**Kick-off: automated tray loading cell**

Our customer is an integrator of assembly machines. Its machines are fed with parts by hand from foam trays, and it wants a cell beside each machine to do that. We expect to build 12 a year, each for a different plant. Plant fitters will maintain them, so worn drive parts must be replaceable singly from catalogue stock, and changing the handling unit must not mean rewiring.

**Trays.** Expanded polypropylene, 610 x 530 x 175 mm, up to 10 kg full. Each long face has two recesses, open at the bottom: 100 wide, 100 high, 15 deep, centred 148 mm either side of the middle. Full trays arrive in stacks of up to six, long face leading, on trolleys whose rollers stand 365 mm above the floor. Stacks may be 10 mm off line. Empties leave the same way, restacked in sixes.

**Parts.** Up to 50 mm high, lying anywhere in the tray. They go to the machine's nest, 350 mm behind our rear face, with the part's top 1,000 mm above the floor. Tools mount to ISO 9409-1-40-4-M6; tool and part together weigh up to 5 kg.

**Performance.** No more than 10 s between emptying one tray and having the next ready. Each tray is presented within 3 mm of its place.

**Site**
- Floor space 2.3 m wide and 2.4 m deep, not counting reach into the machine; height 2.4 m.
- At most 1,100 kg. It is moved into place without a crane, then bolted down.
- Three-phase 220 V, 4 kW; air at 5 bar.
- Dry hall, with foam crumbs about.

**Safety.** Trolleys must come up to the front without anyone opening a door. People must still be kept from moving parts, with distances to ISO 13855. A stop or a power cut must not drop a tray or a part.

The designer's answer:

**Two lanes under a 2.4 m ceiling**

A stack of six is 1,050 mm high and weighs 60 kg. Full trays come in at the front, empties leave at the front, and the machine takes the rear. One lane above the other would save width, but 365 + 2 x 1,050 is 2,465 mm, over the height limit. So the lanes lie side by side, 860 mm apart: full trays on the left, empties on the right.

Each lane has a front conveyor, where stacks arrive or leave, and a rear conveyor on a lift. I'd like to send a whole stack to the rear, but its top tray then stands at 1,240 mm. Working there instead of at 910 mm would raise the arm, roof and signal tower by 330, to about 2,430 mm. So I part each stack into two threes, and the lift only needs to bring trays up to 910.

**Parting a stack that nothing can reach under**

The recesses face along the direction of travel, so hooks in them would stand in the path of the stack. The short sides are flat and free. On each side of a front bay, two 32 mm cylinders press urethane pads on the fourth tray. At 5 bar each gives 402 N. Four pads at a friction of 0.5 hold 804 N, and three full trays weigh 294 N. They would slip below a friction of 0.18, so the customer's trays must be measured.

The upper three rise 30 mm clear, and the lower three, with their top at 890 mm, roll under the frame's lowest crossing, the gantry sill at 959.

The clamps push each carriage outward with 804 N, which a ball nut shouldn't see. Two 25 mm rods take it, clamped at both ends. Over 993 mm free, 402 N bows one by PL³/192EI = 0.5 mm; a 20 mm rod would bow 1.2. The carriage also rests on a separate nut plate by PTFE-lined washers and can slide 2 mm each way, so only friction reaches the screw.

One 400 W servo turns both screws of a bay through two toothed belts, which keeps the sides level. 1.27 N m on a 10 mm lead gives about 700 N, against 400 N of trays and carriages.

**Handing a tray over by its recesses**

The transfer head can't reach under the top tray either. It takes the front wall: two forks come down over the wall near the corners, and a jaw puts two ledges into the recesses. The ledges carry 98 N and the forks its moment, about 25 N m. Four fingers hold the tray at the work station. Ledges and fingers share the front recesses with over 12 mm between them, so the tray passes from one to the other without being let go.

I estimate that a full tray's rear edge hangs 7 mm low. The right lift, or the empty tray on it, levels the tray before the fingers go in.

The two lifts, the transfer and its head are the same kind of enclosed axis: one aluminium extrusion, two size 20 rails, a 20 mm ball screw and a folded servo with a 2:1 belt. A lid and side walls keep most crumbs off, though a slot stays open along each side for the carriage. The section weighs about 9.6 kg/m, and a year's cells use 38 m, enough for a modest press run. A lift gives 1,400 N; six full trays and about 25 kg of conveyor and carriage weigh 830 N. The cross axis has a 20 mm lead, because a lead of 10 would need 6,000 rpm from a 3,000 rpm motor to reach 500 mm/s.

The conveyors run on two belts each. Sixty kilograms at an assumed bed friction of 0.3 drags with 177 N, or 4.7 N m at the drive roller; the gearmotor gives 6.8. Guide strips with flared ends catch a stack up to 15 mm off line.

**An arm that reaches both ways**

Every pick is vertical, so four axes are enough. A gantry robot would need beams running out over the customer's machine. A SCARA arm on a pedestal between tray and machine serves both. With links of 410 and 310 mm it reaches 720. The far tray corner needs 706, with the cups 2 mm off the walls, and the nest needs 635.

A complete catalogue arm is the real rival. I build our own from bought reducers, motors, bearings and a ball screw spline, so that fitters can renew a reducer, belt or ball screw spline without buying a whole arm. In return, its accuracy and life are ours to prove.

- **Shoulder:** 1.27 N m through 80:1 gives 76 N m at 75% efficiency, with a 178 N m peak. Stretched out and loaded, I estimate 7 kg m², so it reaches 400°/s in about 0.3 s.
- **Elbow:** 50:1, 47 N m with a 127 N m peak, and less to swing.
- **Quill:** 0.9 N m x 56/48 on a 25 mm lead gives 264 N before losses, rated at 210. Quill, tool and part weigh under 70 N.
- **Wrist:** 3:1, 2.6 N m. It also holds the spline nut against the screw, so both motors have brakes.

The raised cups stand at 1,196 mm. A part 50 mm high then passes the station's clamp heads, at 1,140, with nearly 6 to spare. The top of the quill then stands 18 below the roof bars, or about 14 once they sag. At full stroke the cups would go 9 mm below the tray's floor, so the controller ends the stroke at 273 mm, just above it.

Motor and signal leads run up through hollow joints; the tool's hose and lead coil round the quill.

**What twelve a year asks of the pieces**

Castings would need patterns for a dozen pieces a year, so the links are milled from solid 6061 and the column is turned from thick tube. Most plates are laser-cut, and belt covers printed in PETG.

The frame is welded steel tube, mostly 38.1 mm square. Bolted profile would be easier to alter, but the clamps push on this frame at every stack, and welds can't slip. Welding won't hold fine positions, though. So many holes are drilled from jigs afterwards, the buffer motors' slotted stands slide to tension their belts, and shims fit the conveyors between their legs. The hood is 30 mm slotted profile, whose slots hold the polycarbonate panes.

Assembly starts with frame, feet and controls, then buffers, front conveyors, lifts, station and transfer. The hood walls, the arm and the roof follow. The cabinet sits under the rear deck. Looms hang in loops to the lifts, and a drag chain serves the head. Four M12 screws, one plug and one air fitting free the arm, but the roof has to come off first.

**People at an open front**

Doors guard the upper sides, but the trolley bays, the sides below the doors and the rear opening stay open. Two safety scanners at opposite corners look out under the frame. With 0.6 s to stop, ISO 13855 asks for 1,600 x 0.6 + 1,180 + 100 = 2,240 mm, so I set 2,300 from the frame, and 2,800 at the rear where the tool swings out. The front needs 2,350, because the conveyors' belts stand out 98. The price is clear floor all round and a cell that stands still while someone loads it. Stacks are then pushed over stopped belts by hand, and the trolley must leave the field before a restart.

Servo brakes and the cylinders' lock valves hold the trays in a short stop. The vacuum ejectors stay on without power and take their air ahead of the dump valve.

**Against the brief**

- **Floor space and height:** met by the cell itself. 2,019 mm wide over panel and stop buttons with the doors shut, 2,167 deep without the arm, 2,103 high with the tower. I'll ask the customer about the scanners' clear floor, which comes on top.
- **Mass:** about 870 kg by estimate, to be weighed. It rolls up to the machine on four castors, 300 kg each. On an uneven floor two diagonally opposite ones may carry nearly all of it, about 435 each, so stronger ones must be chosen. The front two swivel, because four fixed ones wouldn't steer. Their wheels sweep 47 mm round the pivot, so they stand 110 mm inward of the feet, which leaves 5 mm to the anchor plates.
- **Stacks 10 mm off line:** met, 15.
- **Tray within 3 mm:** not shown yet. True trays have 1.5 mm of play each way. With 2 mm, a tray that also turns within its play could put a corner 3.5 mm out; with 1.5 it is 3.5 x 1.5/2 = 2.6 at worst, which leaves 0.4 for play in the fingers' cylinders. So little play asks for truer trays, and whether the customer's are true enough must be measured on a batch. If not, the fingers must press each tray to one side.
- **Reach, part height, tool flange:** met, by the sizes above. The nest's 1,000 mm lies within the cups' 923 to 1,196.
- **5 kg:** met by the drives' ratings; cup grip to be tested on the real parts.
- **Tray change in 10 s:** to be tested. The moves, with the head's way back out of the arm's path, add up to 6 to 7 s at full speed, before ramps and sensor replies. After every third tray the right lift must also roll out its empties, but not at once. With three on it, its belts stand at 910 - 3 x 175 = 385 mm, 20 above their lowest place, so the top one can still level the next tray. The lift then sinks, rolls them out and returns while the arm empties that tray: 20/250 + 1,000/200 + 545/250 = 7.3 s. Only a tray emptied sooner than that has to wait.
- **4 kW:** to be tested. All motors together are rated at 4.04 kW, but they never all run at once. Drive losses and the controls come on top, so the cycle's highest draw has to be worked out, and moves staggered if it passes 4 kW.
- **Foam crumbs:** partly met. The four buffer screws and the quill are open and need wiping, until covers for them are designed. Their nuts have wiper seals, whose drag comes out of what the drives have to spare: at a buffer 300 N, or 0.24 N m on each screw.
- **Catalogue drive parts:** partly met. The shoulder and elbow motors are glued into housings and onto shafts that we make, and are renewed with them. The conveyors' drive shafts and rollers and the pulleys on the quill's nuts are our own pieces too. The ball screws and the quill are bought, but with ends machined to order. I'll ask the customer whether spares from us will do.
- **No rewiring:** met. The arm itself has one plug. Four guard switches and the signal tower come off with the roof, and their five leads would have to be disconnected first, so each side's leads part at a plug on the rear door post.
- **Open front and safety distance:** trolleys need no door; stopping time and fields to be measured at each site.
- **Nothing dropped:** missed in a long stop. Short ones are provided for, to be tested by cutting the power under load. In a long one the buffer clamps' trapped air can leak away, so all eight need spring-applied rod locks. The inner ones have as little as 7 mm behind them, so the lanes must move apart, within the 2,300 - 2,019 = 281 mm of width still free. How far, and what that asks of the frame, the transfer and the arm's reach, has to be worked out. Foam and pads yield behind a locked rod, so three full trays must also hang there overnight as a test. Once the plant's air runs out, the ejectors' check valves hold a part only until the vacuum leaks away, so the tool also needs a catch that holds without air.

The tightest spot is the carried tray. It crosses the clamp heads with 10 mm, of which the hanging rear edge takes 7, and the head can rise only about 9 mm more before its limit switch may trip. I'll measure that first. If the tray doesn't clear, that switch must be set higher, as the head then still has 42 mm to its bumper.

The model below doesn't have the rod locks, the wider lane spacing, the part's catch, the covers and the stronger castors yet. All of these, and both answers from the customer, are due before release.

design.py (build123d, millimetres) builds the pieces and their assembly, and ends with product, the parts list, where each made piece names the folder of its shop programs. Part 1 of 7:

FILE: design.py
"""Twin-lane loader for EPP trays, with a SCARA arm. x runs to the right along the front, y to the rear, z up."""

import math
from collections import defaultdict
from contextlib import contextmanager
from functools import cache

from build123d import *


# ---------------------------------------------------------------- sizes

# Stock plate and bar
SKIN, PANEL_T, SHEET, FLOOR_T, THIN, PLATE, THICK, HEAVY, BAR, SLAB = 1.52, 2.28, 3.04, 4.76, 6.35, 9.53, 12.7, 15.88, 19.05, 25.4
BEND_R, WALL_BEND_R = 3.2, 5.5

# Trays and their stations
TRAY_L, TRAY_W, TRAY_H, TRAY_WALL, TRAY_FLOOR, TRAY_CORNER = 610, 530, 175, 20, 12, 25
RECESS_X, RECESS_W, RECESS_H, RECESS_DEEP = 148, 100, 100, 15
TRAY_PLAY = 1.5  # on each side, to the jaw, ledges, fingers, hold-downs and datum blocks
LANE_X, BUFFER_Y, STATION_Y = 430, 250, 1250
BELT_TOP, WORK_Z, BUFFER_RISE = 365, 910, 555

# Welded frame
TUBE, TUBE_WALL, TUBE_R = 38.1, 3.2, 4.5
WIDTH, DEPTH, BASE_Z = 1900, 2040, 90
BAY_TOP, SILL_TOP, DECK_TOP = 1200, 1010, 780
HALF = TUBE / 2
SIDE_X, BASE_TOP, DECK_Z = WIDTH / 2 - HALF, BASE_Z + TUBE, DECK_TOP - THICK
SECOND_Y, BAY_Y, SHELF_Y, SEAM_Y, REAR_Y, BACK_Y = 89, 590, 865, 1140, 1690, DEPTH - HALF
TOP_RAIL_Y = REAR_Y - TUBE  # the rear rail between the sills passes in front of the arm's column
GANTRY_W, GANTRY_H, GANTRY_WALL, GANTRY_R = 76.2, 50.8, 4.76, 7  # the tube of the gantry's sill, posts and beam
GANTRY_XS, GANTRY_Y, GANTRY_Z, GANTRY_PADS = (-490, 440), BAY_Y + HALF + GANTRY_W / 2, 1200, (-LANE_X, -60, 370)  # posts and pads
EYE_POST_X, STACK_EYE_ZS = 190, (1180, 1268)
STATION_RAIL_X, STATION_RAIL_TOP = LANE_X + 330, 1100
SHELF_LEFT, SHELF_SLOT, SHELF_SLOT_SIZE = -540, (683, 736), (68, 32)
SCANNERS, SCANNER_D, SCANNER_HOLE = [(868, 165), (-855, 1945)], 68, 33  # in the floor at two opposite corners
FOOT_X, FOOT_YS, CASTOR_OFF, CASTOR_TRAIL, CASTOR_HOLES, FOOT_HOLE, ANCHOR = 890, (620, 1622), 110, 20, (24, 18), 26, 115
PANEL_ZS, FLAT_HINGE_HOLE = (200, 430, 660), 14
CONSOLE, CONSOLE_PLATE = (520, 915), (180, 170)  # (y, z) of the operator's panel, outside the left bay
CABINET_X, CABINET_Y = (TUBE + FLOOR_T / 2 - WIDTH / 2, 0), 1750
PORT_D, RIVET_D, RIVET_HEAD, BOND_STUD, LOCK = 50, 9, 12, (-80, 330), (-882, 430)

# Hood: 30 mm profile with a 6 mm slot
PROFILE, SLOT, SLOT_FLOOR, LIP, CORE, EDGE = 30, 6.2, 7.5, 2.2, 5, 1.5
PANE_T, PANE_GRIP = 5.6, 6.8  # the panes have room to grow with the heat
HOOD_L, HOOD_R, HOOD_FRONT, HOOD_BACK, ROOF_Z, SKIRT_Z = -845, 935, 445, 2025, 1725, 1500
DOOR_POSTS, MID_RAIL_Z, MULLION_X, SKIRT_PITCH = (675, 1725), 1040, -465, 515
HP = PROFILE / 2
HOOD_X, HOOD_SPAN, HOOD_DEEP = (HOOD_L + HOOD_R) / 2, HOOD_R - HOOD_L - PROFILE, HOOD_BACK - HOOD_FRONT - PROFILE
ROOF_BARS = [HOOD_L + (HOOD_R - HOOD_L) * k / 3 for k in (1, 2)]
SKIRT_POSTS = [HOOD_X + k * SKIRT_PITCH for k in (-1, 0, 1)]
SILL_BOLTS, REAR_BOLTS, SIDE_BOLTS = (780, 1200, 1620), (-600, HOOD_X, 700), (1800, 1950)  # drilled from one template after welding
DOOR_W, DOOR_H, DOOR_GAP, SILL_GAP = 504, 658, 3, 2  # the meeting stiles are 6 apart
DOCK_X, DOCK_HOLE, DOCK_SIZE = -760, 32, (88, 25, 18)  # the switch that senses the host machine
HOOD_PLUG_Z, HOOD_PLUG_HOLE, HOOD_PLUG_SIZE = 1480, 20, (70, 30, 28)  # where the roof's leads part, on each rear door post
DOOR_Z = (SILL_TOP + PROFILE + ROOF_Z - HP) / 2
HINGE_Z, HINGE_T, LEAF_T, HANDLE_Y, HANDLE_Z, SWITCH_Y, SWITCH_HOLE = 245, 6, 5, 432, 50, 382, 60
HINGE_Y = [DOOR_POSTS[0] + HP + DOOR_GAP / 2, DOOR_POSTS[1] - HP - DOOR_GAP / 2]
HOOD_RISER = (HOOD_R - 60, DOOR_POSTS[1] + 70)
TOWER, TOWER_HOLE, STOP_BUTTON_Z, STOP_BUTTON_HOLE = (872, 510), 28, 1350, 19

# Conveyors, measured from the idler shaft
STRAND_X, STRAND_W, GUIDE_X = 235, 101.6, 308
BELT_W, BELT_T, ROLLER_SEAT, ROLLER_D, ROLLER_SCREW = 20, 3, 50, 55, 35
LAGGING_T, CROWN = 2, 0.3
FRONT_IDLER_Y, FRONT_SPAN, REAR_SPAN = -70, 900, 640
TAKE_UP, TIGHTEN, AXLE_D, NOSE, IDLER_W = 9, 6, 12, 34, 96  # an idler slackens and tightens so far
GUIDE_W, GUIDE_END, FLARE, FLARE_L = 25, 15, 12, 70  # the guide strips, whose ends flare
CHEEK_LOW, CHEEK_NOSE, CHEEK_HOLE = -9, -18, 50
WASHER_T, EYE_X, EYE_HOLE, EYE_T, TOP_EYE_Y = 1.6, -100, 12.7, 12, 838
SIDE_LOW, SIDE_HIGH, SIDE_END, TIE_Y, TIE_HOLE, BED_GAP, BED_HOLE, LEG_HOLE_Z = -33, ROLLER_SEAT / 2, 53, 50, 10, 30, 35, -16
GROOVE_W, ROLLER_BORE, FLAT_L, MOTOR_FLAT_L = BELT_W + 3, BAR + 0.02, 16, 14
JOURNAL, FLANGE_HOLE, GEARMOTOR_HOLES, STOP_HOLE = 15, 24, (42, -18), 40
GEARHEAD_W, GEARHEAD_Y, MOTOR_W, MOTOR_L = 104, (-112, 34), 70, 92  # the motor lies under the conveyor
SHAFT_Z, OUTER_X, TIE_TOP = BELT_TOP - BELT_T - ROLLER_SEAT / 2, GUIDE_X + PLATE, ROLLER_SEAT / 2 - THICK

# Guided cylinder, 20 bore, and the ledges on which it carries the trays
CYL_L, CYL_W, CYL_H, CYL_STROKE, CYL_REACH, RAM_HOLES = 57, 83, 36, 20, 36, (35, 9)
CYL_HOLES = [(back, side) for back in (17, 41) for side in (-14, 14)]  # from the body's front face
LEDGE_W, LEDGE_HOLE, FINGER_W = 40, 12, 44.45
POST_DEEP, POST_Z, POST_HOLES, CLAMP_HEAD_H, CLAMP_HEAD_HOLE = 31.75, (1012, 1115), (1028, 1068), 25, 12  # the upright bodies of the station's clamps
LEDGE_X = RECESS_X - RECESS_W / 2 + TRAY_PLAY + LEDGE_W / 2  # the jaw's ledges locate a tray by the inner walls of its recesses
FINGER_X = RECESS_X + RECESS_W / 2 - TRAY_PLAY - FINGER_W / 2  # and the fingers by the outer walls

# Buffer lifts, measured from the lane's middle
ROD_X, ROD_Y, ROD_D, CLAMP_Y, CLAMP_Z, POST_Y = 365, 120, 25, 197, 80, 65
ROD_OUT = 2.5  # the rods stand so much further out than the screw, so that the conveyor slides in between them
HOLDER_H, HOLDER_T, HOLDER_HOLE, STRAP_T = 25, 10, 28, HEAVY  # SHF25; the rods take the clamps' push, so both their ends are clamped, the feet to a stiff strap
CLAMP_W, CLAMP_H, CLAMP_REACH, CLAMP_RESERVE, CLAMP_RAM_HOLES = 112, 48, 25, 6, (30, 10)  # guided cylinder, 32 bore; it meets a tray with 6 of its stroke left, so the air sets the grip while tray, rods and frame give
CLAMP_HOLES = [(back, side) for back in (17, 41) for side in (-22, 22)]
PAD_L, PAD_H, PAD_T, PAD_SQUEEZE, CLAMP_BAR_H = 100, 56, 12, 1, 40
BRIDGE_TOP, BRIDGE_Y, TOP_PLATE_Y, NOTCH, STAND_TOP, STAND_Y, STAND_FOOT = 250, 50, 210, 22, 191, 66, (60, 103)
STOP_POST, POST_D, BUMPER_H, BUSHING_HOLES = 137, 15.875, 15, (16, 20)
BUSHING_D, BUSHING_L = 40, 83  # with the flange of an LMH25; it reaches up through the carriage, level with the clamps' push
NUT_FLOAT, NUT_HOLE, NUT_PLATE, FLOAT_PIN = 2, 36.5, (54, 110), (12, 41)  # the carriage slides so far each way on its nut's plate, along the clamps' push
FLOAT_PIN_D, FLOAT_PIN_L, THRUST_T = 10, 15, 1.5  # the shoulder of a screw that guides it, and the washer on which it slides
STAND_SLIDE, MOTOR_SLIDE = 50, 6  # the stand slides across the belts, which slackens or tightens both, and its motor along them, which evens them out
STAND_MIDDLE_Y = BUFFER_Y + 35  # of its screws, and of the floor's opening
BUFFER_TEETH, BUFFER_BELT, NARROW_BELT, TRACK_W, HUB_D = 30, 885, 9, 12, 30  # each belt has a track of its own, between two flanges
TWIN_W = 2 * TRACK_W
ROD_Z, TOP_PLATE_Z = BASE_TOP + STRAP_T, BAY_TOP - TUBE - PLATE
BUFFER_Z = BELT_TOP + BUFFER_RISE + CLAMP_Z - CLAMP_H / 2  # top of the carriage
CLAMP_CYL_X = TRAY_L / 2 + PAD_T - PAD_SQUEEZE + THIN + CLAMP_REACH

# Enclosed ball screw axis: z along its travel from the drive end, y out of its back
BED_X, BED_ROOM, BED_H, BED_FLOOR, BED_SHOULDER = 72, 32, 45, 9, 3  # one extrusion for all four axes
BED_WALL, BED_WALL_H, BED_VOID, LID_HOLE = 4, 70, ((40, 64), (16, 33)), 30
RAIL_X, RAIL_W, RAIL_PITCH, RAIL_H, BLOCK_H = 45, 20, 60, 15.5, 28
SCREW_Y, MOTOR_X, END_H, END_HOLES, BRACKET_Z, BRACKET_HOLE = 36, 104, 88, (50, (9, 39)), (-14, 26), 22
SLIDE_W, SLIDE_L, BLOCK_Z, BLOCK_HOLE, MOUNT_X = 200, 160, 55, 16, 85
COVER_X, COVER_H, COVER_HOLES, COVER_WALL = (-BED_X, 142), 30, ((-47, 58), (62, 36)), 2.4
CROSS_COVER_HOLES, EAR_W, EAR_R = (40, 66), 80, 10  # the cross axis has its motor in front of its bed
END_HOOD, END_HOOD_W, END_HOOD_H, END_HOOD_HOLES = (-12, 108), 65, 40, (28, 68)
SENSOR_Y, SENSOR_HOLE, SENSOR_L, SENSOR_BASE, FLAG_Z, FLAG_HOLES, FLAG_W = 39, 14, 40, 10, 64, (-81, -93), 20
SERVO_HOLE, SERVO_FLANGE, SUPPORT_HOLE, NUT_CIRCLE = 24.75, 7.5, 17.7, 47
SUPPORT_SEAT, MOTOR_SLOT, END_SEAT, END_SEAT_DEEP, END_CLEAR, NUT_SEAT = 40.03, (4, 50.2), 32.03, 10, 26, 36.03
MOTOR_POCKET, MOTOR_SUNK, LOCK_NUT, SCREW_END = (66, 62, 5), 17, (-28, -19), 12
MOTOR_KEY, SCREW_KEY = (5, 20, 3), (4, 16, 2.5)  # DIN 6885 A: width, length, and depth in the shaft
GAP_D, GAP_SUNK, TOOTH_R = 3.3, 0.55, 0.45  # an HTD 5M groove, 2.2 deep, and the radius at a tooth's tip
PULLEY_Z, PULLEY_W, TOOTH_PITCH, MOTOR_TEETH, SCREW_TEETH = -49, 20, 5, 18, 36
LIFT_BED, CROSS_BED, HEAD_BED = 750, 1155, 480
LIFT_Z, LIFT_PADS, CROSS_X, HEAD_TOP = 205, (300, 580, 860), 620, 1640
PAD_SIZE, LIFT_COVER_X, LIFT_COVER_H, LIFT_COVER_HOLE, LIFT_COVER_ZS = (110, 50), (-170, -57), 66, -64, (35, 235, 515, 715)
OVERRUN = 8  # from the lowest working place down to the bumper; the limit switch trips halfway
LIFT_AHEAD, BED_AHEAD = (28, 21), (0, 29)  # a switch trips ahead of its magnet, so next to a working place it stands so much further out: drive end, idle end
SENSOR_SLOT = 4  # in which a switch is set
CHAIN_D, CHAIN_R = 26, 60  # the drag chain on the gantry
CHAIN_Z = GANTRY_Z + GANTRY_H / 2 + 2 * CHAIN_R  # its moving end lies on a bracket at this height
SLIDE_Y, SLIDE_HOME = BED_H + BLOCK_H, BUMPER_H + SLIDE_L / 2
SLIDE_FACE = SLIDE_Y + THICK
LIFT_X, CROSS_Y = SIDE_X - HALF - THICK, GANTRY_Y + GANTRY_W / 2 + THICK
RISER_T, COLUMN_PLATE_W, COLUMN_PLATE_Z, COLUMN_SCREW_ZS = 7.94, 120, (GANTRY_Z - SLIDE_W / 2, 1390), (1180, 1255)  # two risers carry the head's column clear of the cross axis's lid
HEAD_BED_Y = CROSS_Y + SLIDE_FACE + RISER_T + THICK
HEAD_Y, HEAD_Z = HEAD_BED_Y + SLIDE_FACE, HEAD_TOP - HEAD_BED + SLIDE_HOME + OVERRUN  # face and middle of the head's carriage

# Transfer head, measured from the middle of the tray that it carries
GRIP_Z, GUSSET_L, GUSSET_TOP, GUSSET_HOLES, WING_Y = 1152, 170, 1390, (35, 145), (-290, -222)
FORK_X, FORK_PLAY, FORK_LEGS, FORK_HOLES, FORK_LEAD = 265, 0.5, ((-36, WORK_Z + 2), (33, 1040)), (-23, 21), (5, 15)  # each leg: its back, from the middle of the tray's wall, and its tip
BEAM_X, BEAM_Y, BEAM_HOLES, FILL_HOLES = 60, (-255, 60), (-243, -202), (22, 46)
WALL_Y, JAW_Y = (TRAY_WALL - TRAY_W) / 2, -TRAY_W / 2 - TRAY_PLAY
JAW_CYL_Y = JAW_Y + CYL_REACH - CYL_STROKE

# Work station
FINGER_CYL_X, FINGER_CYL_Y, SHELF_TOP = FINGER_X + RAM_HOLES[0], TRAY_W / 2 - RECESS_DEEP + TRAY_PLAY + HEAVY + SHEET + CYL_REACH, SILL_TOP - TUBE
DATUM_HOLES = (315, 350)

# SCARA arm
ARM_X, ARM_Y, INNER, OUTER, INNER_ANGLE, OUTER_ANGLE, TOOL_ANGLE, BASE_ANGLE = 410, 1755, 410, 310, 130, 38, 32, 200
ARM_Z, PEDESTAL_LEG_X, FOOT_W, FOOT_DEEP, FOOT_T, FOOT_BOLTS = 900, 90, 240, 196, BAR, (100, 55)
COLUMN_D, COLUMN_BORE, COLUMN_CIRCLE, COLUMN_H = 160, 120.65, 138, 268  # the raised quill passes 18 under the roof bars, which sag by 4
BASE_D, BASE_FLATS, BASE_H, NECK_D, HATCH, HATCH_HOLES, WINDOW = 176, 152, 190, 150, (70, 150), (28, 67), (40, 116)
BASE_SEAT, NECK_SEAT, NECK_PLAY = BASE_D + 0.4, 122, 0.16  # the column's seat in its foot, with room for the paint, and the shoulder housing's pilot in the column
SOCKET_Y, SOCKET_D, AIR_PORT_X, FITTING_H = 22, 40, -42, 18  # the base connector and the air port beside it
CAP_H, CAP_SEAT, CAP_SCREW_Z, LINK_GAP, CAP_DROP, CAP_WALL = 51, 18, 28, 12, 60, 3
INNER_H, SHOULDER_R, ELBOW_R, INNER_FLOOR, CHANNEL_W, CHANNEL_H = 70, 85, 78, 12, 124, 62
CHANNEL_L, CHANNEL_R, ELBOW_WAY, OUTER_WALL, BELT_ROOM, NUT_SUNK, WRIST_ROOM = 290, 24, 130, 8, 36, 4, 108
OUTER_H, ROOT_R, TIP_R, OUTER_FLOOR, LEDGE, SEAM_Z, SEAM = 70, 72, 58, 8, 23, 36, 0.5
REDUCER_D, REDUCER_H, REDUCER_CIRCLE, OUTPUT_CIRCLE, OUTPUT_PILOT = 110, 38, 100, 56, 40  # size 25 strain wave unit
CAN_D, CAN_FLANGE, CAN_H, STATOR_D, STATOR_Z, MAGNET_Z, ENCODER_HOLE = 90, 8, 57, 76, -45, -41, 29
SHIELD_D, SHIELD_T, SHIELD_Z, REDUCER_PILOT, PILOT_H, END_GAP = 85, 4, -10.5, 80, 3, 0.5  # the pilots stop END_GAP short, so only the flanges bear
ROTOR_BORE, CABLE_TUBE_D, CABLE_TUBE_WALL, ROTOR_SEAT, UPPER_SEAT, GENERATOR_SEAT, GENERATOR_FLAT = 20, 17.462, 1, 25.01, 30.01, 24.98, 11.7
SHOULDER_STOP, ELBOW_STOP, STOP_ANGLE, LID_CIRCLE, CAP_CIRCLE = 70, 65, 10, 148, 144
QUILL_MOTOR_X, WRIST_MOTOR_X, HOSE_X, FLAT_MOTOR_D, FLAT_MOTOR_H, FLAT_HOLES = OUTER - 195, OUTER - 110, OUTER - 56, 76, 46, (12, 44)
NUT_RING, NUT_FLANGE, NUT_NOSE, NUT_HOLES, NUT_PULLEY_CIRCLE, SCREW_NUT_L, SPLINE_NUT_L = 66, 96, 42, (10, 42), 52, 58, 71  # of a 25 x 25 ball screw spline
LOW_BELT, HIGH_BELT, ARM_PULLEY_W, WRIST_TEETH, QUILL_TEETH = 9, 56, 12, (14, 42), (48, 56)  # teeth on the motor and on the nut
QUILL_D, QUILL_L, QUILL_Z, QUILL_LEAD, QUILL_END, QUILL_PIN, COLLAR_D, COLLAR_H = 25, 457, -95, 25, 24, 12, 39.5, 10
TOOL_CIRCLE, TOOL_RECESS, TOOL_ARM, TOOL_SPLAY, TOOL_ARM_W, CUP_D, CUP_H = 40, 5, 105, 32, 12, 30, 28  # flange to ISO 9409-1-40-4-M6
BOARD_X, BOARD_L, BOARD_W, BOARD_T, BOARD_HOLES, SPACER = 200, 90, 60, 1.6, (40, 25), 8
SOCKETS = {"supply": (-33, 0), "elbow": (33, -12), "wrist": (33, 0), "quill": (33, 12), "tool": (22, 23)}  # on the junction board

# Metric threads and screw heads
PITCH = {3: 0.5, 4: 0.7, 5: 0.8, 6: 1, 8: 1.25, 10: 1.5, 12: 1.75, 16: 2}
PIN_TIGHT, H7 = 0.02, 0.01  # a dowel's hole is reamed this much under its size, and a locating hole this much over
CLEAR = {3: 3.4, 4: 4.5, 5: 5.5, 6: 6.6, 8: 9, 12: 13.5}
KEY = {3: 2.5, 4: 3, 5: 4, 6: 5, 8: 6, 10: 8, 12: 10}
CAP_HEAD, BUTTON_HEAD = {3: 5.5, 4: 7, 5: 8.5, 6: 10, 8: 13, 10: 16, 12: 18}, {4: 7.6, 5: 9.5, 6: 10.5}
SCREW_KINDS = {"Cap": "ISO4762", "Button": "ISO7380", "Countersunk": "ISO10642", "Set": "ISO4026"}
NUTS = {5: (8, 4.7), 6: (10, 5.2), 16: (24, 14.8)}  # across flats, height

STEEL, SHAFT_STEEL, ALU, ALU_SHEET, EXTRUDED = "mild steel S235", "steel C45", "aluminium 6061-T6", "aluminium 5052-H32", "aluminium 6063-T6"
FRAME_GREY, PANEL_GREY, LIGHT, SILVER, DARK, HOOD_GREY, ARM_WHITE = "#b4b5c0 paint", "#8a8b8e paint", "#e4e4ea paint", "aluminium", "#505152 paint", "#62625c paint", "#d2d2d6 paint"
BED_GREY, ROLLER_GREY, AXIS_GREY = "#8d9690 anodised aluminium", "#505152 anodised aluminium", "#77787c anodised aluminium"
TINTED, BLACK, TEAL = "#484870 clear", "black plastic", "#5fb5a8 plastic"

UP, DOWN, RIGHT, LEFT, BACK, FRONT = Vector(0, 0, 1), Vector(0, 0, -1), Vector(1, 0, 0), Vector(-1, 0, 0), Vector(0, 1, 0), Vector(0, -1, 0)
STANDING, HANGING = (Align.CENTER, Align.CENTER, Align.MIN), (Align.CENTER, Align.CENTER, Align.MAX)
BOTH = (-1, 1)
CUT = Mode.SUBTRACT

# ---------------------------------------------------------------- features

pieces, makers, tapped_units = {}, {}, {}


def made(name, material, finish):
    """Lists a piece that the shop makes."""
    def listed(make):
        pieces[name] = {"folder": name.lower().replace(" ", "_").replace("-", "_"), "material": material, "finish": finish}
        makers[name] = cache(make)
        return makers[name]
    return listed


def bought(name, unit, finish, grams=None, taps=(), **more):
    """Lists a bought piece. Its holes of the sizes in taps are tapped."""
    def listed(make):
        pieces[name] = {"bought": unit, "finish": finish, **({"grams": grams} if grams else {}), **more}
        if taps:
            tapped_units[name] = taps
        makers[name] = cache(make)
        return makers[name]
    return listed


def round_holes(part):
    """Each bore of a piece: diameter and both ends of its axis."""
    for face in part.faces().filter_by(GeomType.CYLINDER):
        if face.is_circular_concave:
            axis = face.axis_of_rotation
            along = [(Vector(v) - axis.position).dot(axis.direction) for v in face.vertices()]
            yield round(2 * face.radius, 2), axis.position + axis.direction * min(along), axis.position + axis.direction * max(along)


def thread(m, start, end, male=False, pitch=None):
    return {"male": male, "d": m, "pitch": pitch or PITCH[m], "from": [round(v, 2) for v in start], "to": [round(v, 2) for v in end]}


def grid(x, y, z=0, about=(0, 0)):
    return [(about[0] + i * x, about[1] + j * y, z) for i in (BOTH if x else (0,)) for j in (BOTH if y else (0,))]


def polar(radius, angles, z=0, about=(0, 0)):
    return [(about[0] + radius * math.cos(math.radians(a)), about[1] + radius * math.sin(math.radians(a)), z) for a in angles]


def circle(diameter, count, z=0, start=0, about=(0, 0)):
    return polar(diameter / 2, [start + 360 * k / count for k in range(count)], z, about)


def flat(points):
    return [p[:2] for p in points]


def level(points, z):
    return [(x, y, z) for x, y in points]


def facing(points, out):
    """Places on a face, with z out of the metal."""
    return [Location(Plane(Vector(p), z_dir=out)) for p in points]


def block(x, y, z, mode=Mode.ADD):
    with Locations((sum(x) / 2, sum(y) / 2, sum(z) / 2)):
        Box(abs(x[1] - x[0]), abs(y[1] - y[0]), abs(z[1] - z[0]), mode=mode)


def boss(d, height, points=((0, 0, 0),), out=UP):
    with Locations(*facing(points, out)):
        Cylinder(d / 2, height, align=STANDING)


def drill(d, depth, points=((0, 0, 0),), out=UP):
    with Locations(*facing(points, out)):
        Cylinder(d / 2, depth, align=HANGING, mode=CUT)


def drill_blind(d, depth, points, out=UP):
    """It ends in the drill's point."""
    drill(d, depth, points, out)
    with Locations(*facing([Vector(p) - out * depth for p in points], out)):
        Cone(0, d / 2, 0.3 * d, align=HANGING, mode=CUT)


def tap_blind(m, depth, points, out=UP):
    """A blind thread, with the tap drill three pitches deeper."""
    core, deep = round(m - PITCH[m], 1), depth + 3 * PITCH[m]
    drill(m, depth, points, out)
    drill_blind(core, deep, points, out)


def countersink(m, depth, points, out=UP):
    drill(CLEAR[m], depth, points, out)
    with Locations(*facing(points, out)):
        Cone(m / 2, 1.12 * m, 0.62 * m, align=HANGING, mode=CUT)


def counterbore(m, depth, points, out=UP, sunk=None):
    drill(CLEAR[m], depth, points, out)
    drill(CAP_HEAD[m] + 1, sunk or m + 0.5, points, out)


def rivet_hole(depth, points, out=UP):
    """For a countersunk rivet nut."""
    drill(RIVET_D, depth, points, out)
    with Locations(*facing(points, out)):
        Cone(RIVET_D / 2, RIVET_HEAD / 2, (RIVET_HEAD - RIVET_D) / 2, align=HANGING, mode=CUT)


def turned(*outline, mode=Mode.ADD):
    """Revolves an outline of (diameter, z) corners about z."""
    with BuildSketch(Plane.XZ, mode=Mode.PRIVATE) as section:
        Polygon(*[(d / 2, z) for d, z in outline], align=None)
    revolve(section.sketch, Axis.Z, mode=mode)


def wrapped(*wheels):
    """Circles (x, y, radius), listed anticlockwise, and the tangents round them."""
    pairs = list(zip(wheels, wheels[1:] + wheels[:1]))
    normals = [math.degrees(math.atan2(v - y, u - x) - math.acos((r - q) / math.hypot(u - x, v - y))) for (x, y, r), (u, v, q) in pairs]
    arcs = [flat(polar(r, (a, a + (b - a) % 360 / 2, b), about=(x, y))) for (x, y, r), a, b in zip(wheels, normals[-1:] + normals, normals)]
    with BuildSketch(mode=Mode.PRIVATE) as outline:
        with BuildLine():
            for arc, following in zip(arcs, arcs[1:] + arcs[:1]):
                ThreePointArc(*arc)
                Line(arc[-1], following[0])
        make_face()
    return outline.sketch


def taper(r0, r1, length, start=0):
    """Two circles along x and the tangents between them."""
    return wrapped((start, 0, r0), (start + length, 0, r1))


def loop(r0, r1, length, thickness, width):
    """A closed belt on two wheels along x, from z = 0 up."""
    with BuildPart() as belt:
        extrude(taper(r0 + thickness, r1 + thickness, length), width)
        extrude(taper(r0, r1, length), width, mode=CUT)
    return belt.part


@cache
def make_screw(kind, m, length):
    with BuildPart() as screw:
        head = {"Cap": m, "Button": 0.55 * m}.get(kind, 0)
        tip = [(0, -length), (m - 1, -length), (m, 0.5 - length)]
        if kind == "Cap":
            turned(*tip, (m, 0), (CAP_HEAD[m], 0), (CAP_HEAD[m], head), (0, head))
        elif kind == "Button":
            turned(*tip, (m, 0), (BUTTON_HEAD[m], 0), (BUTTON_HEAD[m], 0.15 * head), (0.75 * BUTTON_HEAD[m], 0.7 * head), (0.8 * m, head), (0, head))
        elif kind == "Countersunk":
            turned(*tip, (m, -0.62 * m), (2.24 * m, 0), (0, 0))
        else:
            turned(*tip, (m, 0), (0, 0))
        with BuildSketch(Plane.XY.offset(head)):
            RegularPolygon({"Cap": KEY[m], "Set": m / 2}.get(kind, 0.62 * m) / 2, 6, major_radius=False)
        extrude(amount=-0.45 * m, mode=CUT)
    return screw.part


def bearing_ring(inside, outside, width):
    with BuildPart() as ring:
        Cylinder(outside / 2, width, align=STANDING)
        Hole(inside / 2)
    return ring.part


def hex_nut(m):
    with BuildPart() as nut:
        with BuildSketch():
            RegularPolygon(NUTS[m][0] / 2, 6, major_radius=False)
            Circle(m / 2, mode=CUT)
        extrude(amount=NUTS[m][1])
    return nut.part


@bought("Nut M5", "ISO4032 M5", "zinc steel")
def make_nut_m5():
    return hex_nut(5)


@bought("Nut M6", "ISO4032 M6", "zinc steel")
def make_nut_m6():
    return hex_nut(6)


@bought("Washer M6", "ISO7089 M6", "zinc steel")
def make_washer_m6():
    return bearing_ring(6.4, 12, WASHER_T)


@bought("Washer M12", "ISO7089 M12", "zinc steel")
def make_washer_m12():
    return bearing_ring(13, 24, 2.5)


@bought("Rivet nut", "countersunk steel rivet nut M6, for a 9 hole", "zinc steel", 4, threads=[thread(6, (0, 0, -6), (0, 0, -15))])
def make_rivet_nut():
    with BuildPart() as nut:
        turned((7, 0), (RIVET_HEAD, 0), (RIVET_D, (RIVET_D - RIVET_HEAD) / 2), (RIVET_D, -15), (6, -15), (6, -6), (7, -6))
    return nut.part


# ---------------------------------------------------------------- frame

FLOOR_Z = BASE_Z - FLOOR_T
INNER_SILL_Y = BAY_Y + HALF
CROSS_L = WIDTH - 2 * TUBE
HINGE_HOLE, PANEL_H, PANEL_Z = HP + DOOR_GAP / 2, DECK_Z - BASE_Z - 8, (BASE_Z + DECK_Z) / 2
CABINET_HINGE_ZS = PANEL_ZS[::2]
HINGE_SCREW_ZS = [z + s * FLAT_HINGE_HOLE for z in CABINET_HINGE_ZS for s in BOTH]
PANEL_SCREWS = [(0, PANEL_ZS[1]), *[(SIDE_X, z) for z in PANEL_ZS]]
HINGE_SCREWS = [(0, z) for z in HINGE_SCREW_ZS]


def square_tube(length, nuts=(), out=BACK):
    """Along z. nuts: holes for rivet nuts in one wall."""
    with BuildPart() as tube:
        with BuildSketch():
            RectangleRounded(TUBE, TUBE, TUBE_R)
            RectangleRounded(TUBE - 2 * TUBE_WALL, TUBE - 2 * TUBE_WALL, TUBE_R - TUBE_WALL, mode=CUT)
        extrude(amount=length)
        if nuts:
            rivet_hole(TUBE_WALL, [out * HALF + UP * z for z in nuts], out)
    return tube.part


@made("Base side rail", STEEL, FRAME_GREY)
def make_base_side_rail():
    return square_tube(DEPTH)


@made("Cross rail", STEEL, FRAME_GREY)
def make_cross_rail():
    return square_tube(CROSS_L)


@made("Bay post", STEEL, FRAME_GREY)
def make_bay_post():
    return square_tube(BAY_TOP - TUBE - BASE_TOP)


@made("Bay rail", STEEL, FRAME_GREY)
def make_bay_rail():
    return square_tube(BAY_Y + HALF)


@made("Bay tie", STEEL, FRAME_GREY)
def make_bay_tie():
    return square_tube(SIDE_X - TUBE)


@made("Side post", STEEL, FRAME_GREY)
def make_side_post():
    return square_tube(SILL_TOP - TUBE - BASE_TOP)


@made("Right sill", STEEL, FRAME_GREY)
def make_right_sill():
    with BuildPart() as sill:
        add(square_tube(REAR_Y - BAY_Y))
        rivet_hole(TUBE_WALL, [(HOOD_R - SIDE_X, -HALF, y - INNER_SILL_Y) for y in SILL_BOLTS], FRONT)
    return sill.part


@made("Left sill", STEEL, FRAME_GREY)
def make_left_sill():
    return square_tube(REAR_Y - BAY_Y)


@made("Inner sill", STEEL, FRAME_GREY)
def make_inner_sill():
    return square_tube(TOP_RAIL_Y - BAY_Y - TUBE, [y - INNER_SILL_Y for y in SILL_BOLTS], FRONT)


@made("Upper rail", STEEL, FRAME_GREY)
def make_upper_rail():
    return square_tube(SIDE_X - HOOD_L - TUBE)


@made("Corner post", STEEL, FRAME_GREY)
def make_corner_post():
    return square_tube(DECK_Z - TUBE - BASE_TOP, [z - BASE_TOP for z in PANEL_ZS])


@made("Hinge post", STEEL, FRAME_GREY)
def make_hinge_post():
    return square_tube(DECK_Z - TUBE - BASE_TOP, [z - BASE_TOP for z in (PANEL_ZS[1], *HINGE_SCREW_ZS)])


@made("Deck post", STEEL, FRAME_GREY)
def make_deck_post():
    return square_tube(DECK_Z - TUBE - BASE_TOP)


@made("Deck front post", STEEL, FRAME_GREY)
def make_deck_front_post():
    return square_tube(DECK_Z - TUBE - BASE_Z)


@made("Deck side rail", STEEL, FRAME_GREY)
def make_deck_side_rail():
    return square_tube(DEPTH - REAR_Y - HALF)


def gantry_tube(length):
    """Along z, with its wide sides along x. With a full tray on the head, the gantry tilts by 0.5 over the tray's width."""
    with BuildPart() as tube:
        with BuildSketch():
            RectangleRounded(GANTRY_W, GANTRY_H, GANTRY_R)
            RectangleRounded(GANTRY_W - 2 * GANTRY_WALL, GANTRY_H - 2 * GANTRY_WALL, GANTRY_R - GANTRY_WALL, mode=CUT)
        extrude(amount=length)
    return tube.part


@made("Gantry sill", STEEL, FRAME_GREY)
def make_gantry_sill():  # it takes the head's overhang in torsion, to the bay's middle post and both sills
    return gantry_tube(SIDE_X - HOOD_L - TUBE)


@made("Gantry post", STEEL, FRAME_GREY)
def make_gantry_post():
    return gantry_tube(GANTRY_Z - GANTRY_H / 2 - SILL_TOP)


@made("Gantry beam", STEEL, FRAME_GREY)
def make_gantry_beam():
    return gantry_tube(GANTRY_XS[1] - GANTRY_XS[0] + GANTRY_H)


@made("Eye post", STEEL, FRAME_GREY)
def make_eye_post():
    with BuildPart() as post:
        Box(THIN, TUBE, STACK_EYE_ZS[1] + 24 - SILL_TOP, align=STANDING)
        drill(3, THIN, [(THIN / 2, 0, z + s * EYE_HOLE - SILL_TOP) for z in STACK_EYE_ZS for s in BOTH], RIGHT)
    return post.part


@made("Station rail", STEEL, FRAME_GREY)
def make_station_rail():  # it runs beside the rim of the tray in the work station
    return square_tube(TOP_RAIL_Y - SHELF_Y + TUBE)


@made("Station rail post", STEEL, FRAME_GREY)
def make_station_rail_post():
    return square_tube(STATION_RAIL_TOP - TUBE - SILL_TOP)


@made("Pedestal leg", STEEL, DARK)
def make_pedestal_leg():  # a hand reaches the arm's plug between the two
    return gantry_tube(ARM_Z - THICK - DECK_TOP)


@made("Pedestal plate", STEEL, DARK)
def make_pedestal_plate():
    with BuildPart() as plate:
        with BuildSketch():
            RectangleRounded(FOOT_W, FOOT_DEEP, 18)
        extrude(amount=THICK)
        drill(12, THICK, grid(*FOOT_BOLTS, THICK))
        drill(8 - PIN_TIGHT, THICK, grid(FOOT_BOLTS[0], 0, THICK))
        drill(PORT_D, THICK, [(0, SOCKET_Y, THICK)])  # the arm's plug
        drill(15, THICK, [(AIR_PORT_X, 0, THICK)])  # its air fitting
    return plate.part


def scanner_holes(x, y):
    drill(SCANNER_D + 2, FLOOR_T, [(x, y, FLOOR_T)])
    drill(4, FLOOR_T, grid(SCANNER_HOLE, SCANNER_HOLE, FLOOR_T, (x, y)))


@made("Front floor", STEEL, LIGHT)
def make_front_floor():
    with BuildPart() as floor:
        block((-WIDTH / 2, WIDTH / 2), (0, SEAM_Y), (0, FLOOR_T))
        with BuildSketch():
            with Locations((-LANE_X, STAND_MIDDLE_Y), (LANE_X, STAND_MIDDLE_Y)):
                RectangleRounded(100, STAND_SLIDE + 70, 10)  # the buffer motors hang through
        extrude(amount=FLOOR_T, mode=CUT)
        rivet_hole(FLOOR_T, [p for s in BOTH for p in grid(*STAND_FOOT, FLOOR_T, (s * LANE_X, STAND_MIDDLE_Y))])
        drill(20, FLOOR_T, grid(FOOT_X, 0, FLOOR_T, (0, FOOT_YS[0])))
        scanner_holes(*SCANNERS[0])
    return floor.part


@made("Rear floor", STEEL, LIGHT)
def make_rear_floor():
    with BuildPart() as floor:
        block((-WIDTH / 2, WIDTH / 2), (SEAM_Y, DEPTH), (0, FLOOR_T))
        drill(20, FLOOR_T, grid(FOOT_X, 0, FLOOR_T, (0, FOOT_YS[1])))
        scanner_holes(*SCANNERS[1])
    return floor.part


@made("Deck", STEEL, LIGHT)
def make_deck():
    with BuildPart() as deck:
        with BuildSketch():
            with Locations((0, (REAR_Y + HALF + DEPTH) / 2)):
                Rectangle(WIDTH, DEPTH - REAR_Y - HALF)
            with Locations((ARM_X, ARM_Y)):
                RectangleRounded(FOOT_W + 10, FOOT_W + 10, 20)
        extrude(amount=THICK)
        drill(PORT_D, THICK, level([(ARM_X, ARM_Y + SOCKET_Y), HOOD_RISER], THICK))  # the arm's and the hood's cables
        drill(20, THICK, [(ARM_X + AIR_PORT_X, ARM_Y, THICK)])  # the arm's hose
        drill(6, THICK, [(x, HOOD_BACK, THICK) for x in REAR_BOLTS] + [(x, y, THICK) for x in (HOOD_L, HOOD_R) for y in SIDE_BOLTS])
    return deck.part


@made("Foot pad", STEEL, FRAME_GREY)
def make_foot_pad():
    with BuildPart() as pad:
        block((-50, 50), (-50, CASTOR_OFF + 45), (0, THICK))
        drill(16, THICK, [(0, 0, THICK)])
        drill(6, THICK, grid(*CASTOR_HOLES, THICK, (0, CASTOR_OFF)))
    return pad.part


@made("Axis pad", STEEL, FRAME_GREY)
def make_axis_pad():  # the bed lies on z = 0; an axis's three pads are bolted to one straight bar while they are welded
    with BuildPart() as pad:
        Box(*PAD_SIZE, THICK, align=STANDING)
        drill(CLEAR[8], THICK, grid(RAIL_X, 0, THICK))
    return pad.part


@made("Conveyor leg", STEEL, FRAME_GREY)
def make_conveyor_leg():
    with BuildPart() as leg:
        block((-15, 15), (0, SHAFT_Z - BASE_TOP), (0, PLATE))
        drill(6, PLATE, [(0, SHAFT_Z + LEG_HOLE_Z - BASE_TOP, PLATE)])
    return leg.part


def holder_screws(x, z):
    """Of the two holders in a row of rods."""
    return [p for s in BOTH for p in grid(0, HOLDER_HOLE, z, (x, s * ROD_Y))]


@made("Rod strap", STEEL, LIGHT)
def make_rod_strap():
    with BuildPart() as strap:
        block((-30, 30), (SECOND_Y - 12 - BUFFER_Y, BAY_Y + 12 - BUFFER_Y), (0, STRAP_T))
        drill(6, STRAP_T, holder_screws(0, STRAP_T))
    return strap.part


@made("Bridge leg", STEEL, PANEL_GREY)
def make_bridge_leg():
    with BuildPart() as leg:
        block((-25, 25), (0, BRIDGE_TOP - THICK - ROD_Z), (0, PLATE))
    return leg.part


@made("Bridge plate", STEEL, LIGHT)
def make_bridge_plate():
    with BuildPart() as plate:
        block((-32, 32), (-POST_Y - 12, POST_Y + 12), (0, THICK))
        drill(40.5, THICK, [(0, 0, THICK)])
        drill(5, THICK, grid(SUPPORT_HOLE, SUPPORT_HOLE, THICK))
        drill(CLEAR[6], THICK, grid(0, POST_Y, THICK))
    return plate.part


def notched_plate(x0, x1, rows):
    """A top plate. rows: the x of each screw between its two rods, and the side to which their notches open."""
    with BuildPart() as plate:
        with BuildSketch():
            with Locations(((x0 + x1) / 2, 0)):
                Rectangle(x1 - x0, 2 * TOP_PLATE_Y)
            with Locations(*[(x + side * 20, 0) for x, side in rows]):
                SlotCenterToCenter(40, NOTCH, mode=CUT)
            with Locations(*[(x + side * (20 - ROD_OUT), s * ROD_Y) for x, side in rows for s in BOTH]):
                SlotCenterToCenter(40, ROD_D + 2, mode=CUT)
        extrude(amount=PLATE)
        drill(6, PLATE, [p for x, side in rows for p in grid(0, FLANGE_HOLE, PLATE, (x, 0)) + holder_screws(x - side * ROD_OUT, PLATE)])
        drill(CLEAR[6], PLATE, [(x, s * POST_Y, PLATE) for x, _ in rows for s in BOTH])
    return plate.part


@made("Outer top plate", STEEL, LIGHT)
def make_outer_top_plate():
    return notched_plate(-22, SIDE_X + 10 - LANE_X - ROD_X, [(0, -1)])


@made("Middle top plate", STEEL, LIGHT)
def make_middle_top_plate():
    return notched_plate(ROD_X - LANE_X - 22, LANE_X - ROD_X + 22, [(s * (LANE_X - ROD_X), s) for s in BOTH])

@made("Finger shelf", STEEL, LIGHT)
def make_finger_shelf():
    with BuildPart() as shelf:
        block((-FINGER_CYL_X - 45, FINGER_CYL_X + 45), (FINGER_CYL_Y - 3, TOP_RAIL_Y + 12 - STATION_Y), (0, PLATE))
        drill(5, PLATE, [(s * FINGER_CYL_X + side, FINGER_CYL_Y + back, PLATE) for s in BOTH for back, side in CYL_HOLES])
        drill(6, PLATE, [(0, y, PLATE) for y in DATUM_HOLES])
    return shelf.part


@made("Gantry shelf", STEEL, LIGHT)
def make_gantry_shelf():
    with BuildPart() as shelf:
        block((SHELF_LEFT, SIDE_X - HALF), (INNER_SILL_Y, SHELF_Y + HALF), (0, SHEET))
        with BuildSketch():
            with Locations(*[(x, GANTRY_Y) for x in GANTRY_XS]):
                RectangleRounded(GANTRY_H + 12, GANTRY_W + 12, 6)
            with Locations((STATION_RAIL_X, SHELF_Y)):
                RectangleRounded(TUBE + 12, TUBE + 12, 6)
            with Locations(SHELF_SLOT):
                RectangleRounded(*SHELF_SLOT_SIZE, 5)
        extrude(amount=SHEET, mode=CUT)
        drill(3, SHEET, [p for s in BOTH for p in grid(EYE_HOLE, 0, SHEET, (s * LANE_X, TOP_EYE_Y))])
    return shelf.part


@made("Rear panel", STEEL, PANEL_GREY)
def make_rear_panel():
    with BuildPart() as panel:
        with BuildSketch():
            with Locations(((WIDTH / 2 - 4 - HP) / 2, PANEL_Z)):
                RectangleRounded(WIDTH / 2 - 4 + HP, PANEL_H, 5)
            with Locations(*PANEL_SCREWS, *HINGE_SCREWS):
                Circle(CLEAR[6] / 2, mode=CUT)
        extrude(amount=PANEL_T)
    return panel.part


@made("Cabinet door", STEEL, PANEL_GREY)
def make_cabinet_door():
    with BuildPart() as door:
        with BuildSketch():
            with Locations((-(WIDTH / 2 - 4 + HP + DOOR_GAP) / 2, PANEL_Z)):
                RectangleRounded(WIDTH / 2 - 4 - HP - DOOR_GAP, PANEL_H, 5)
            with Locations(*[(-2 * HINGE_HOLE, z) for z in HINGE_SCREW_ZS], BOND_STUD):
                Circle(CLEAR[6] / 2, mode=CUT)
            with Locations(LOCK):
                Circle(11.25, mode=CUT)
            with Locations(*[(sum(CABINET_X) / 2, z) for z in CABINET_HINGE_ZS]):
                with GridLocations(120, 16, 5, 3):
                    SlotOverall(100, 6, mode=CUT)  # vents
        extrude(amount=PANEL_T)
    return door.part


@made("Console plate", STEEL, FRAME_GREY)
def make_console_plate():  # it carries the operator's panel
    with BuildPart() as plate:
        with BuildSketch():
            RectangleRounded(*CONSOLE_PLATE, 5)
        extrude(amount=FLOOR_T)
        drill(4, FLOOR_T, level(control_screws("Operator panel"), FLOOR_T))
    return plate.part


@made("Anchor plate", STEEL, "#8fb4dc paint")
def make_anchor_plate():
    with BuildPart() as plate:
        with BuildSketch():
            RectangleRounded(ANCHOR, ANCHOR, 5)
        extrude(amount=PLATE)
        drill(6, PLATE, grid(FOOT_HOLE, 0, PLATE))
        drill(11, PLATE, [(s * 42, s * 42, PLATE) for s in BOTH])
    return plate.part


@bought("Levelling foot", "bolt-down levelling foot M16 x 90, 70 base", "#5a3038 paint", 420, threads=[thread(16, (0, 0, 32), (0, 0, 90), True)])
def make_levelling_foot():
    with BuildPart() as foot:
        turned((0, 0), (70, 0), (70, 8), (36, 8), (24, 20), (16, 20), (16, 90), (0, 90))
        with BuildSketch(Plane.XY.offset(20)):
            RegularPolygon(12, 6, major_radius=False)
        extrude(amount=10)
        drill(CLEAR[6], 8, grid(FOOT_HOLE, 0, 8))
    return foot.part


@bought("Foot nut", "ISO4032 M16", "zinc steel")
def make_foot_nut():
    return hex_nut(16)


CASTOR = "low fixed castor, 50 polyurethane wheel, 300 kg"
SWIVEL_CASTOR = "low swivel castor, 50 polyurethane wheel, 300 kg"


@bought("Castor fork", CASTOR, "zinc steel", 260)
def make_castor_fork():
    with BuildPart() as fork:
        block((-32, 32), (-27, 27), (-4, 0))
        with BuildSketch(Plane.YZ.offset(-17)):
            Polygon((-24, -4), (-9, -52), (9, -52), (24, -4), align=None)
        extrude(amount=34)
        block((-14, 14), (-30, 30), (-60, -4), CUT)
        boss(10, 28, [(-14, 0, -43)], RIGHT)
        drill(CLEAR[6], 4, grid(*CASTOR_HOLES))
    return fork.part


@bought("Swivel fork", SWIVEL_CASTOR, "zinc steel", 400)
def make_swivel_fork():  # plate, ball race and fork as one
    with BuildPart() as fork:
        block((-32, 32), (-27, 27), (-4, 0))
        boss(46, 8, [(0, 0, -4)], DOWN)
        with BuildSketch(Plane.YZ.offset(-17)):
            Polygon((-20, -12), (CASTOR_TRAIL - 9, -52), (CASTOR_TRAIL + 9, -52), (24, -12), align=None)
        extrude(amount=34)
        block((-14, 14), (-30, 50), (-60, -16), CUT)
        boss(10, 28, [(-14, CASTOR_TRAIL, -43)], RIGHT)
        drill(CLEAR[6], 4, grid(*CASTOR_HOLES))
    return fork.part


@bought("Swivel wheel", SWIVEL_CASTOR, "#e8e020 plastic", 140)
@bought("Castor wheel", CASTOR, "#e8e020 plastic", 140)
def make_castor_wheel():
    with BuildPart() as wheel:
        boss(50, 27, [(-13.5, 0, -43)], RIGHT)
        drill(10.1, 27, [(13.5, 0, -43)], RIGHT)
    return wheel.part


# ---------------------------------------------------------------- hood and doors

QUARTER = [(HP, EDGE - HP), (HP, -SLOT / 2), (HP - LIP, -SLOT / 2), (HP - LIP, -8.2), (10.1, -8.2), (SLOT_FLOOR, -5.6)]
SIDE_OF_PROFILE = QUARTER + [(x, -y) for x, y in reversed(QUARTER)]
PROFILE_OUTLINE = [p for turn in (lambda x, y: (x, y), lambda x, y: (-y, x), lambda x, y: (-x, -y), lambda x, y: (y, -x)) for p in [turn(*q) for q in SIDE_OF_PROFILE]]
END_THREAD, ON_HEAD = 18, HP - SLOT_FLOOR - 3.4  # a pane that stands on screw heads goes in less far
POST_TOP, SILL_Z, LOW_RAIL_Z = ROOF_Z - HP, SILL_TOP + HP, DECK_TOP + HP


def profile(length, ends=(0, 1), bolts=(), taps=(), tapped_from=RIGHT):
    """Along z. ends: tapped M6. bolts: (z, the head's side) of screws across it. taps: z of M5 holes through the core."""
    with BuildPart() as bar:
        with BuildSketch():
            Polygon(*PROFILE_OUTLINE, align=None)
            Circle(CORE / 2, mode=CUT)
        extrude(amount=length)
        for end in ends:
            drill(6, END_THREAD, [(0, 0, end * length)], UP if end else DOWN)
        for z, side in bolts:
            drill(11, HP - SLOT_FLOOR - 3.5, [side * HP + UP * z], side)
            drill(CLEAR[6], PROFILE, [side * HP + UP * z], side)
        if taps:
            drill(5, PROFILE, [tapped_from * HP + UP * z for z in taps], tapped_from)
    return bar.part


def along_hood(x):
    return x - HOOD_L - HP


SWITCH_YS = [HINGE_Y[0] + DOOR_GAP / 2 + SWITCH_Y, HINGE_Y[1] - DOOR_GAP / 2 - SWITCH_Y]


@made("Roof side rail", EXTRUDED, HOOD_GREY)
def make_roof_side_rail():
    start = HOOD_FRONT + HP
    return profile(HOOD_DEEP, bolts=[(y - start, FRONT) for y in DOOR_POSTS], taps=[y + s * SWITCH_HOLE - start for y in SWITCH_YS for s in BOTH], tapped_from=BACK)


@made("Roof front rail", EXTRUDED, HOOD_GREY)
def make_roof_front_rail():
    return profile(HOOD_SPAN, bolts=[(along_hood(x), BACK) for x in SKIRT_POSTS] + [(along_hood(x), LEFT) for x in ROOF_BARS])


@made("Roof rear rail", EXTRUDED, HOOD_GREY)
def make_roof_rear_rail():
    return profile(HOOD_SPAN, bolts=[(along_hood(MULLION_X), BACK)] + [(along_hood(x), RIGHT) for x in ROOF_BARS])


@made("Roof bar", EXTRUDED, HOOD_GREY)
def make_roof_bar():
    return profile(HOOD_DEEP)


@made("Skirt post", EXTRUDED, HOOD_GREY)
def make_skirt_post():
    return profile(POST_TOP - SKIRT_Z)


@made("Front door post", EXTRUDED, HOOD_GREY)
def make_front_door_post():
    return profile(POST_TOP - SILL_Z - HP, taps=[DOOR_Z + s * HINGE_Z - SILL_Z - HP for s in BOTH])


@made("Rear door post", EXTRUDED, HOOD_GREY)
def make_rear_door_post():  # both are drilled for a stop button and its lead
    button = STOP_BUTTON_Z - DECK_TOP
    return profile(POST_TOP - DECK_TOP, ends=[1], bolts=[(HP, FRONT), (button, LEFT)], taps=[z for s in BOTH for z in (DOOR_Z + s * HINGE_Z - DECK_TOP, button + s * STOP_BUTTON_HOLE, HOOD_PLUG_Z + s * HOOD_PLUG_HOLE - DECK_TOP)])


@made("Hood corner post", EXTRUDED, HOOD_GREY)
def make_hood_corner_post():
    return profile(POST_TOP - DECK_TOP, ends=[1], bolts=[(HP, RIGHT), (MID_RAIL_Z - DECK_TOP, RIGHT)])


@made("Door sill", EXTRUDED, HOOD_GREY)
def make_door_sill():
    return profile(DOOR_POSTS[1] - DOOR_POSTS[0] - SILL_GAP, ends=[], bolts=[(HP, BACK)] + [(y - DOOR_POSTS[0] + HP, FRONT) for y in SILL_BOLTS])


@made("Low side rail", EXTRUDED, HOOD_GREY)
def make_low_side_rail():
    return profile(HOOD_BACK - DOOR_POSTS[1] - PROFILE, ends=[0], bolts=[(y - DOOR_POSTS[1] - HP, FRONT) for y in SIDE_BOLTS])


@made("Low rear rail", EXTRUDED, HOOD_GREY)
def make_low_rear_rail():
    return profile(HOOD_SPAN, bolts=[(along_hood(x), BACK) for x in REAR_BOLTS], taps=[along_hood(DOCK_X + s * DOCK_HOLE) for s in BOTH])


@made("Middle rear rail", EXTRUDED, HOOD_GREY)
def make_middle_rear_rail():
    return profile(HOOD_SPAN, bolts=[(along_hood(MULLION_X), FRONT)])


@made("Mullion", EXTRUDED, HOOD_GREY)
def make_mullion():
    return profile(POST_TOP - MID_RAIL_Z - HP)


@made("Hinge stile", EXTRUDED, HOOD_GREY)
def make_hinge_stile():
    return profile(DOOR_H, ends=[], bolts=[(HP, FRONT), (DOOR_H - HP, FRONT)], taps=[DOOR_H / 2 + s * HINGE_Z for s in BOTH])


@made("Meeting stile", EXTRUDED, HOOD_GREY)
def make_meeting_stile():
    return profile(DOOR_H, ends=[], bolts=[(HP, BACK), (DOOR_H - HP, BACK)])


@made("Door rail", EXTRUDED, HOOD_GREY)
def make_door_rail():
    return profile(DOOR_W - 2 * PROFILE, taps=[SWITCH_Y - PROFILE])


def pane(width, height, holes=(), d=CLEAR[5]):
    """Centred on x and y, its thickness about z = 0."""
    with BuildPart() as sheet:
        Box(width, height, PANE_T)
        if holes:
            drill(d, PANE_T, [(x, y, PANE_T / 2) for x, y in holes])
    return sheet.part


def glazed(a, b):
    """The size of a pane between two profiles with these centre lines."""
    return abs(b - a) - PROFILE + 2 * PANE_GRIP


SKIRT_H = POST_TOP + PANE_GRIP - SKIRT_Z
SIDE_PANE_Y, SIDE_PANE_Z = (DOOR_POSTS[1] + HOOD_BACK) / 2, (LOW_RAIL_Z + HP - ON_HEAD, POST_TOP + PANE_GRIP)
TOWER_PANE_X, ROOF_Y = (ROOF_BARS[1] + HOOD_R) / 2, (HOOD_FRONT + HOOD_BACK) / 2


@made("Roof pane", "PC", TINTED)
def make_roof_pane():
    return pane(glazed(*ROOF_BARS), glazed(HOOD_FRONT, HOOD_BACK))


@made("Tower pane", "PC", TINTED)
def make_tower_pane():
    about = (TOWER[0] - TOWER_PANE_X, TOWER[1] - ROOF_Y)
    with BuildPart() as sheet:
        add(pane(glazed(*ROOF_BARS), glazed(HOOD_FRONT, HOOD_BACK), flat(grid(TOWER_HOLE, TOWER_HOLE, 0, about))))
        drill(12, PANE_T, [(*about, PANE_T / 2)])
    return sheet.part


@made("Skirt pane", "PC", TINTED)
def make_skirt_pane():
    return pane(glazed(HOOD_L, SKIRT_POSTS[0]), SKIRT_H)


@made("Skirt window", "PC", "clear")
def make_skirt_window():
    return pane(glazed(*SKIRT_POSTS[:2]), SKIRT_H)


@made("Skirt side pane", "PC", TINTED)
def make_skirt_side_pane():
    return pane(glazed(HOOD_FRONT, DOOR_POSTS[0]), SKIRT_H)


@made("Side pane", "PC", TINTED)
def make_side_pane():
    return pane(glazed(DOOR_POSTS[1], HOOD_BACK), SIDE_PANE_Z[1] - SIDE_PANE_Z[0])


@made("Low rear pane", "PC", TINTED)
def make_low_rear_pane():
    return pane(glazed(HOOD_L, HOOD_R), MID_RAIL_Z - LOW_RAIL_Z - PROFILE + 2 * ON_HEAD)


@made("High rear pane", "PC", TINTED)
def make_high_rear_pane():
    return pane(glazed(HOOD_L, MULLION_X), glazed(MID_RAIL_Z, ROOF_Z))


@made("Door pane", "PC", "clear")
def make_door_pane():
    return pane(glazed(PROFILE, DOOR_W), glazed(PROFILE, DOOR_H), [(HANDLE_Y - DOOR_W / 2, s * HANDLE_Z) for s in BOTH])


@bought("Corner cube", "three-way cube connector for 30 mm profile", HOOD_GREY, 45)
def make_corner_cube():  # its profiles leave along -x, -y and -z
    with BuildPart() as cube:
        Box(PROFILE, PROFILE, PROFILE)
        for out in (RIGHT, BACK, UP):
            drill(11.5, PROFILE - 4, [out * HP], out)
            drill(CLEAR[6], PROFILE, [out * HP], out)
            block(*[(-SLOT / 2, SLOT / 2) if along else (-HP, -SLOT_FLOOR) for along in out], CUT)  # takes a pane's corner
    return cube.part


@bought("Post cap", "screw-on end cap for 30 mm profile", BLACK, 5)
def make_post_cap():
    with BuildPart() as cap:
        block((-HP, HP), (-HP, HP), (-4, 0))
        drill(CLEAR[6], 4)
    return cap.part


@bought("Joint cap", "soft snap-in cap 18 for the slot of 30 mm profile", "#2a2a9c plastic", 1, material="TPE")
def make_joint_cap():  # its barbs catch behind the slot's lips
    with BuildPart() as cap:
        turned((0, 0), (18, 0), (16, 1.5), (0, 1.5))
        neck, barb = SLOT / 2 - 0.05, SLOT / 2 + 0.5
        with BuildSketch(Plane.XZ):
            Polygon((neck, 0), (neck, -LIP), (barb, -LIP), (neck - 0.5, -LIP - 2), (neck - 1, -LIP - 2), (neck - 1, 0), align=None)
            mirror(about=Plane.YZ)
        extrude(amount=5, both=True)
    return cap.part


HINGE = "profile hinge 30 x 50"
STOP_HINGE = "die-cast profile hinge 30 x 50 with a stop at 90 degrees"
FLAT_HINGE = "flat steel hinge 60 x 50, opening past 180 degrees"


def hinge_leaf(side, nibs):
    """nibs: it sits in a profile's slot, with one screw; without, it takes two."""
    with BuildPart() as leaf:
        block((-HINGE_T, LEAF_T - HINGE_T), (0, side * 30), (-25, 25))
        drill(12.6, 50, [(0, 0, 25)])
        for z in BOTH if nibs else ():
            block((-HINGE_T - 2, -HINGE_T), (side * HINGE_HOLE - 3, side * HINGE_HOLE + 3), (z * 12, z * 22))
        for z0, z1 in [(-11.9, 11.9)] if side > 0 else [(-25, -12), (12, 25)]:
            boss(12, z1 - z0, [(0, 0, z0)])
            block((-HINGE_T, LEAF_T - HINGE_T), (0, side * 10), (z0, z1))
        countersink(5 if nibs else 6, LEAF_T, [(LEAF_T - HINGE_T, side * HINGE_HOLE, s * FLAT_HINGE_HOLE) for s in ([0] if nibs else BOTH)], RIGHT)
        if side > 0:
            drill(5.1, 24, [(0, 0, 12)])
        else:
            boss(5, 24, [(0, 0, -12)])
    return leaf.part


@bought("Hinge post leaf", HINGE, BLACK, 45)
def make_hinge_post_leaf():
    return hinge_leaf(-1, True)


@bought("Hinge door leaf", HINGE, BLACK, 40)
def make_hinge_door_leaf():
    return hinge_leaf(1, True)
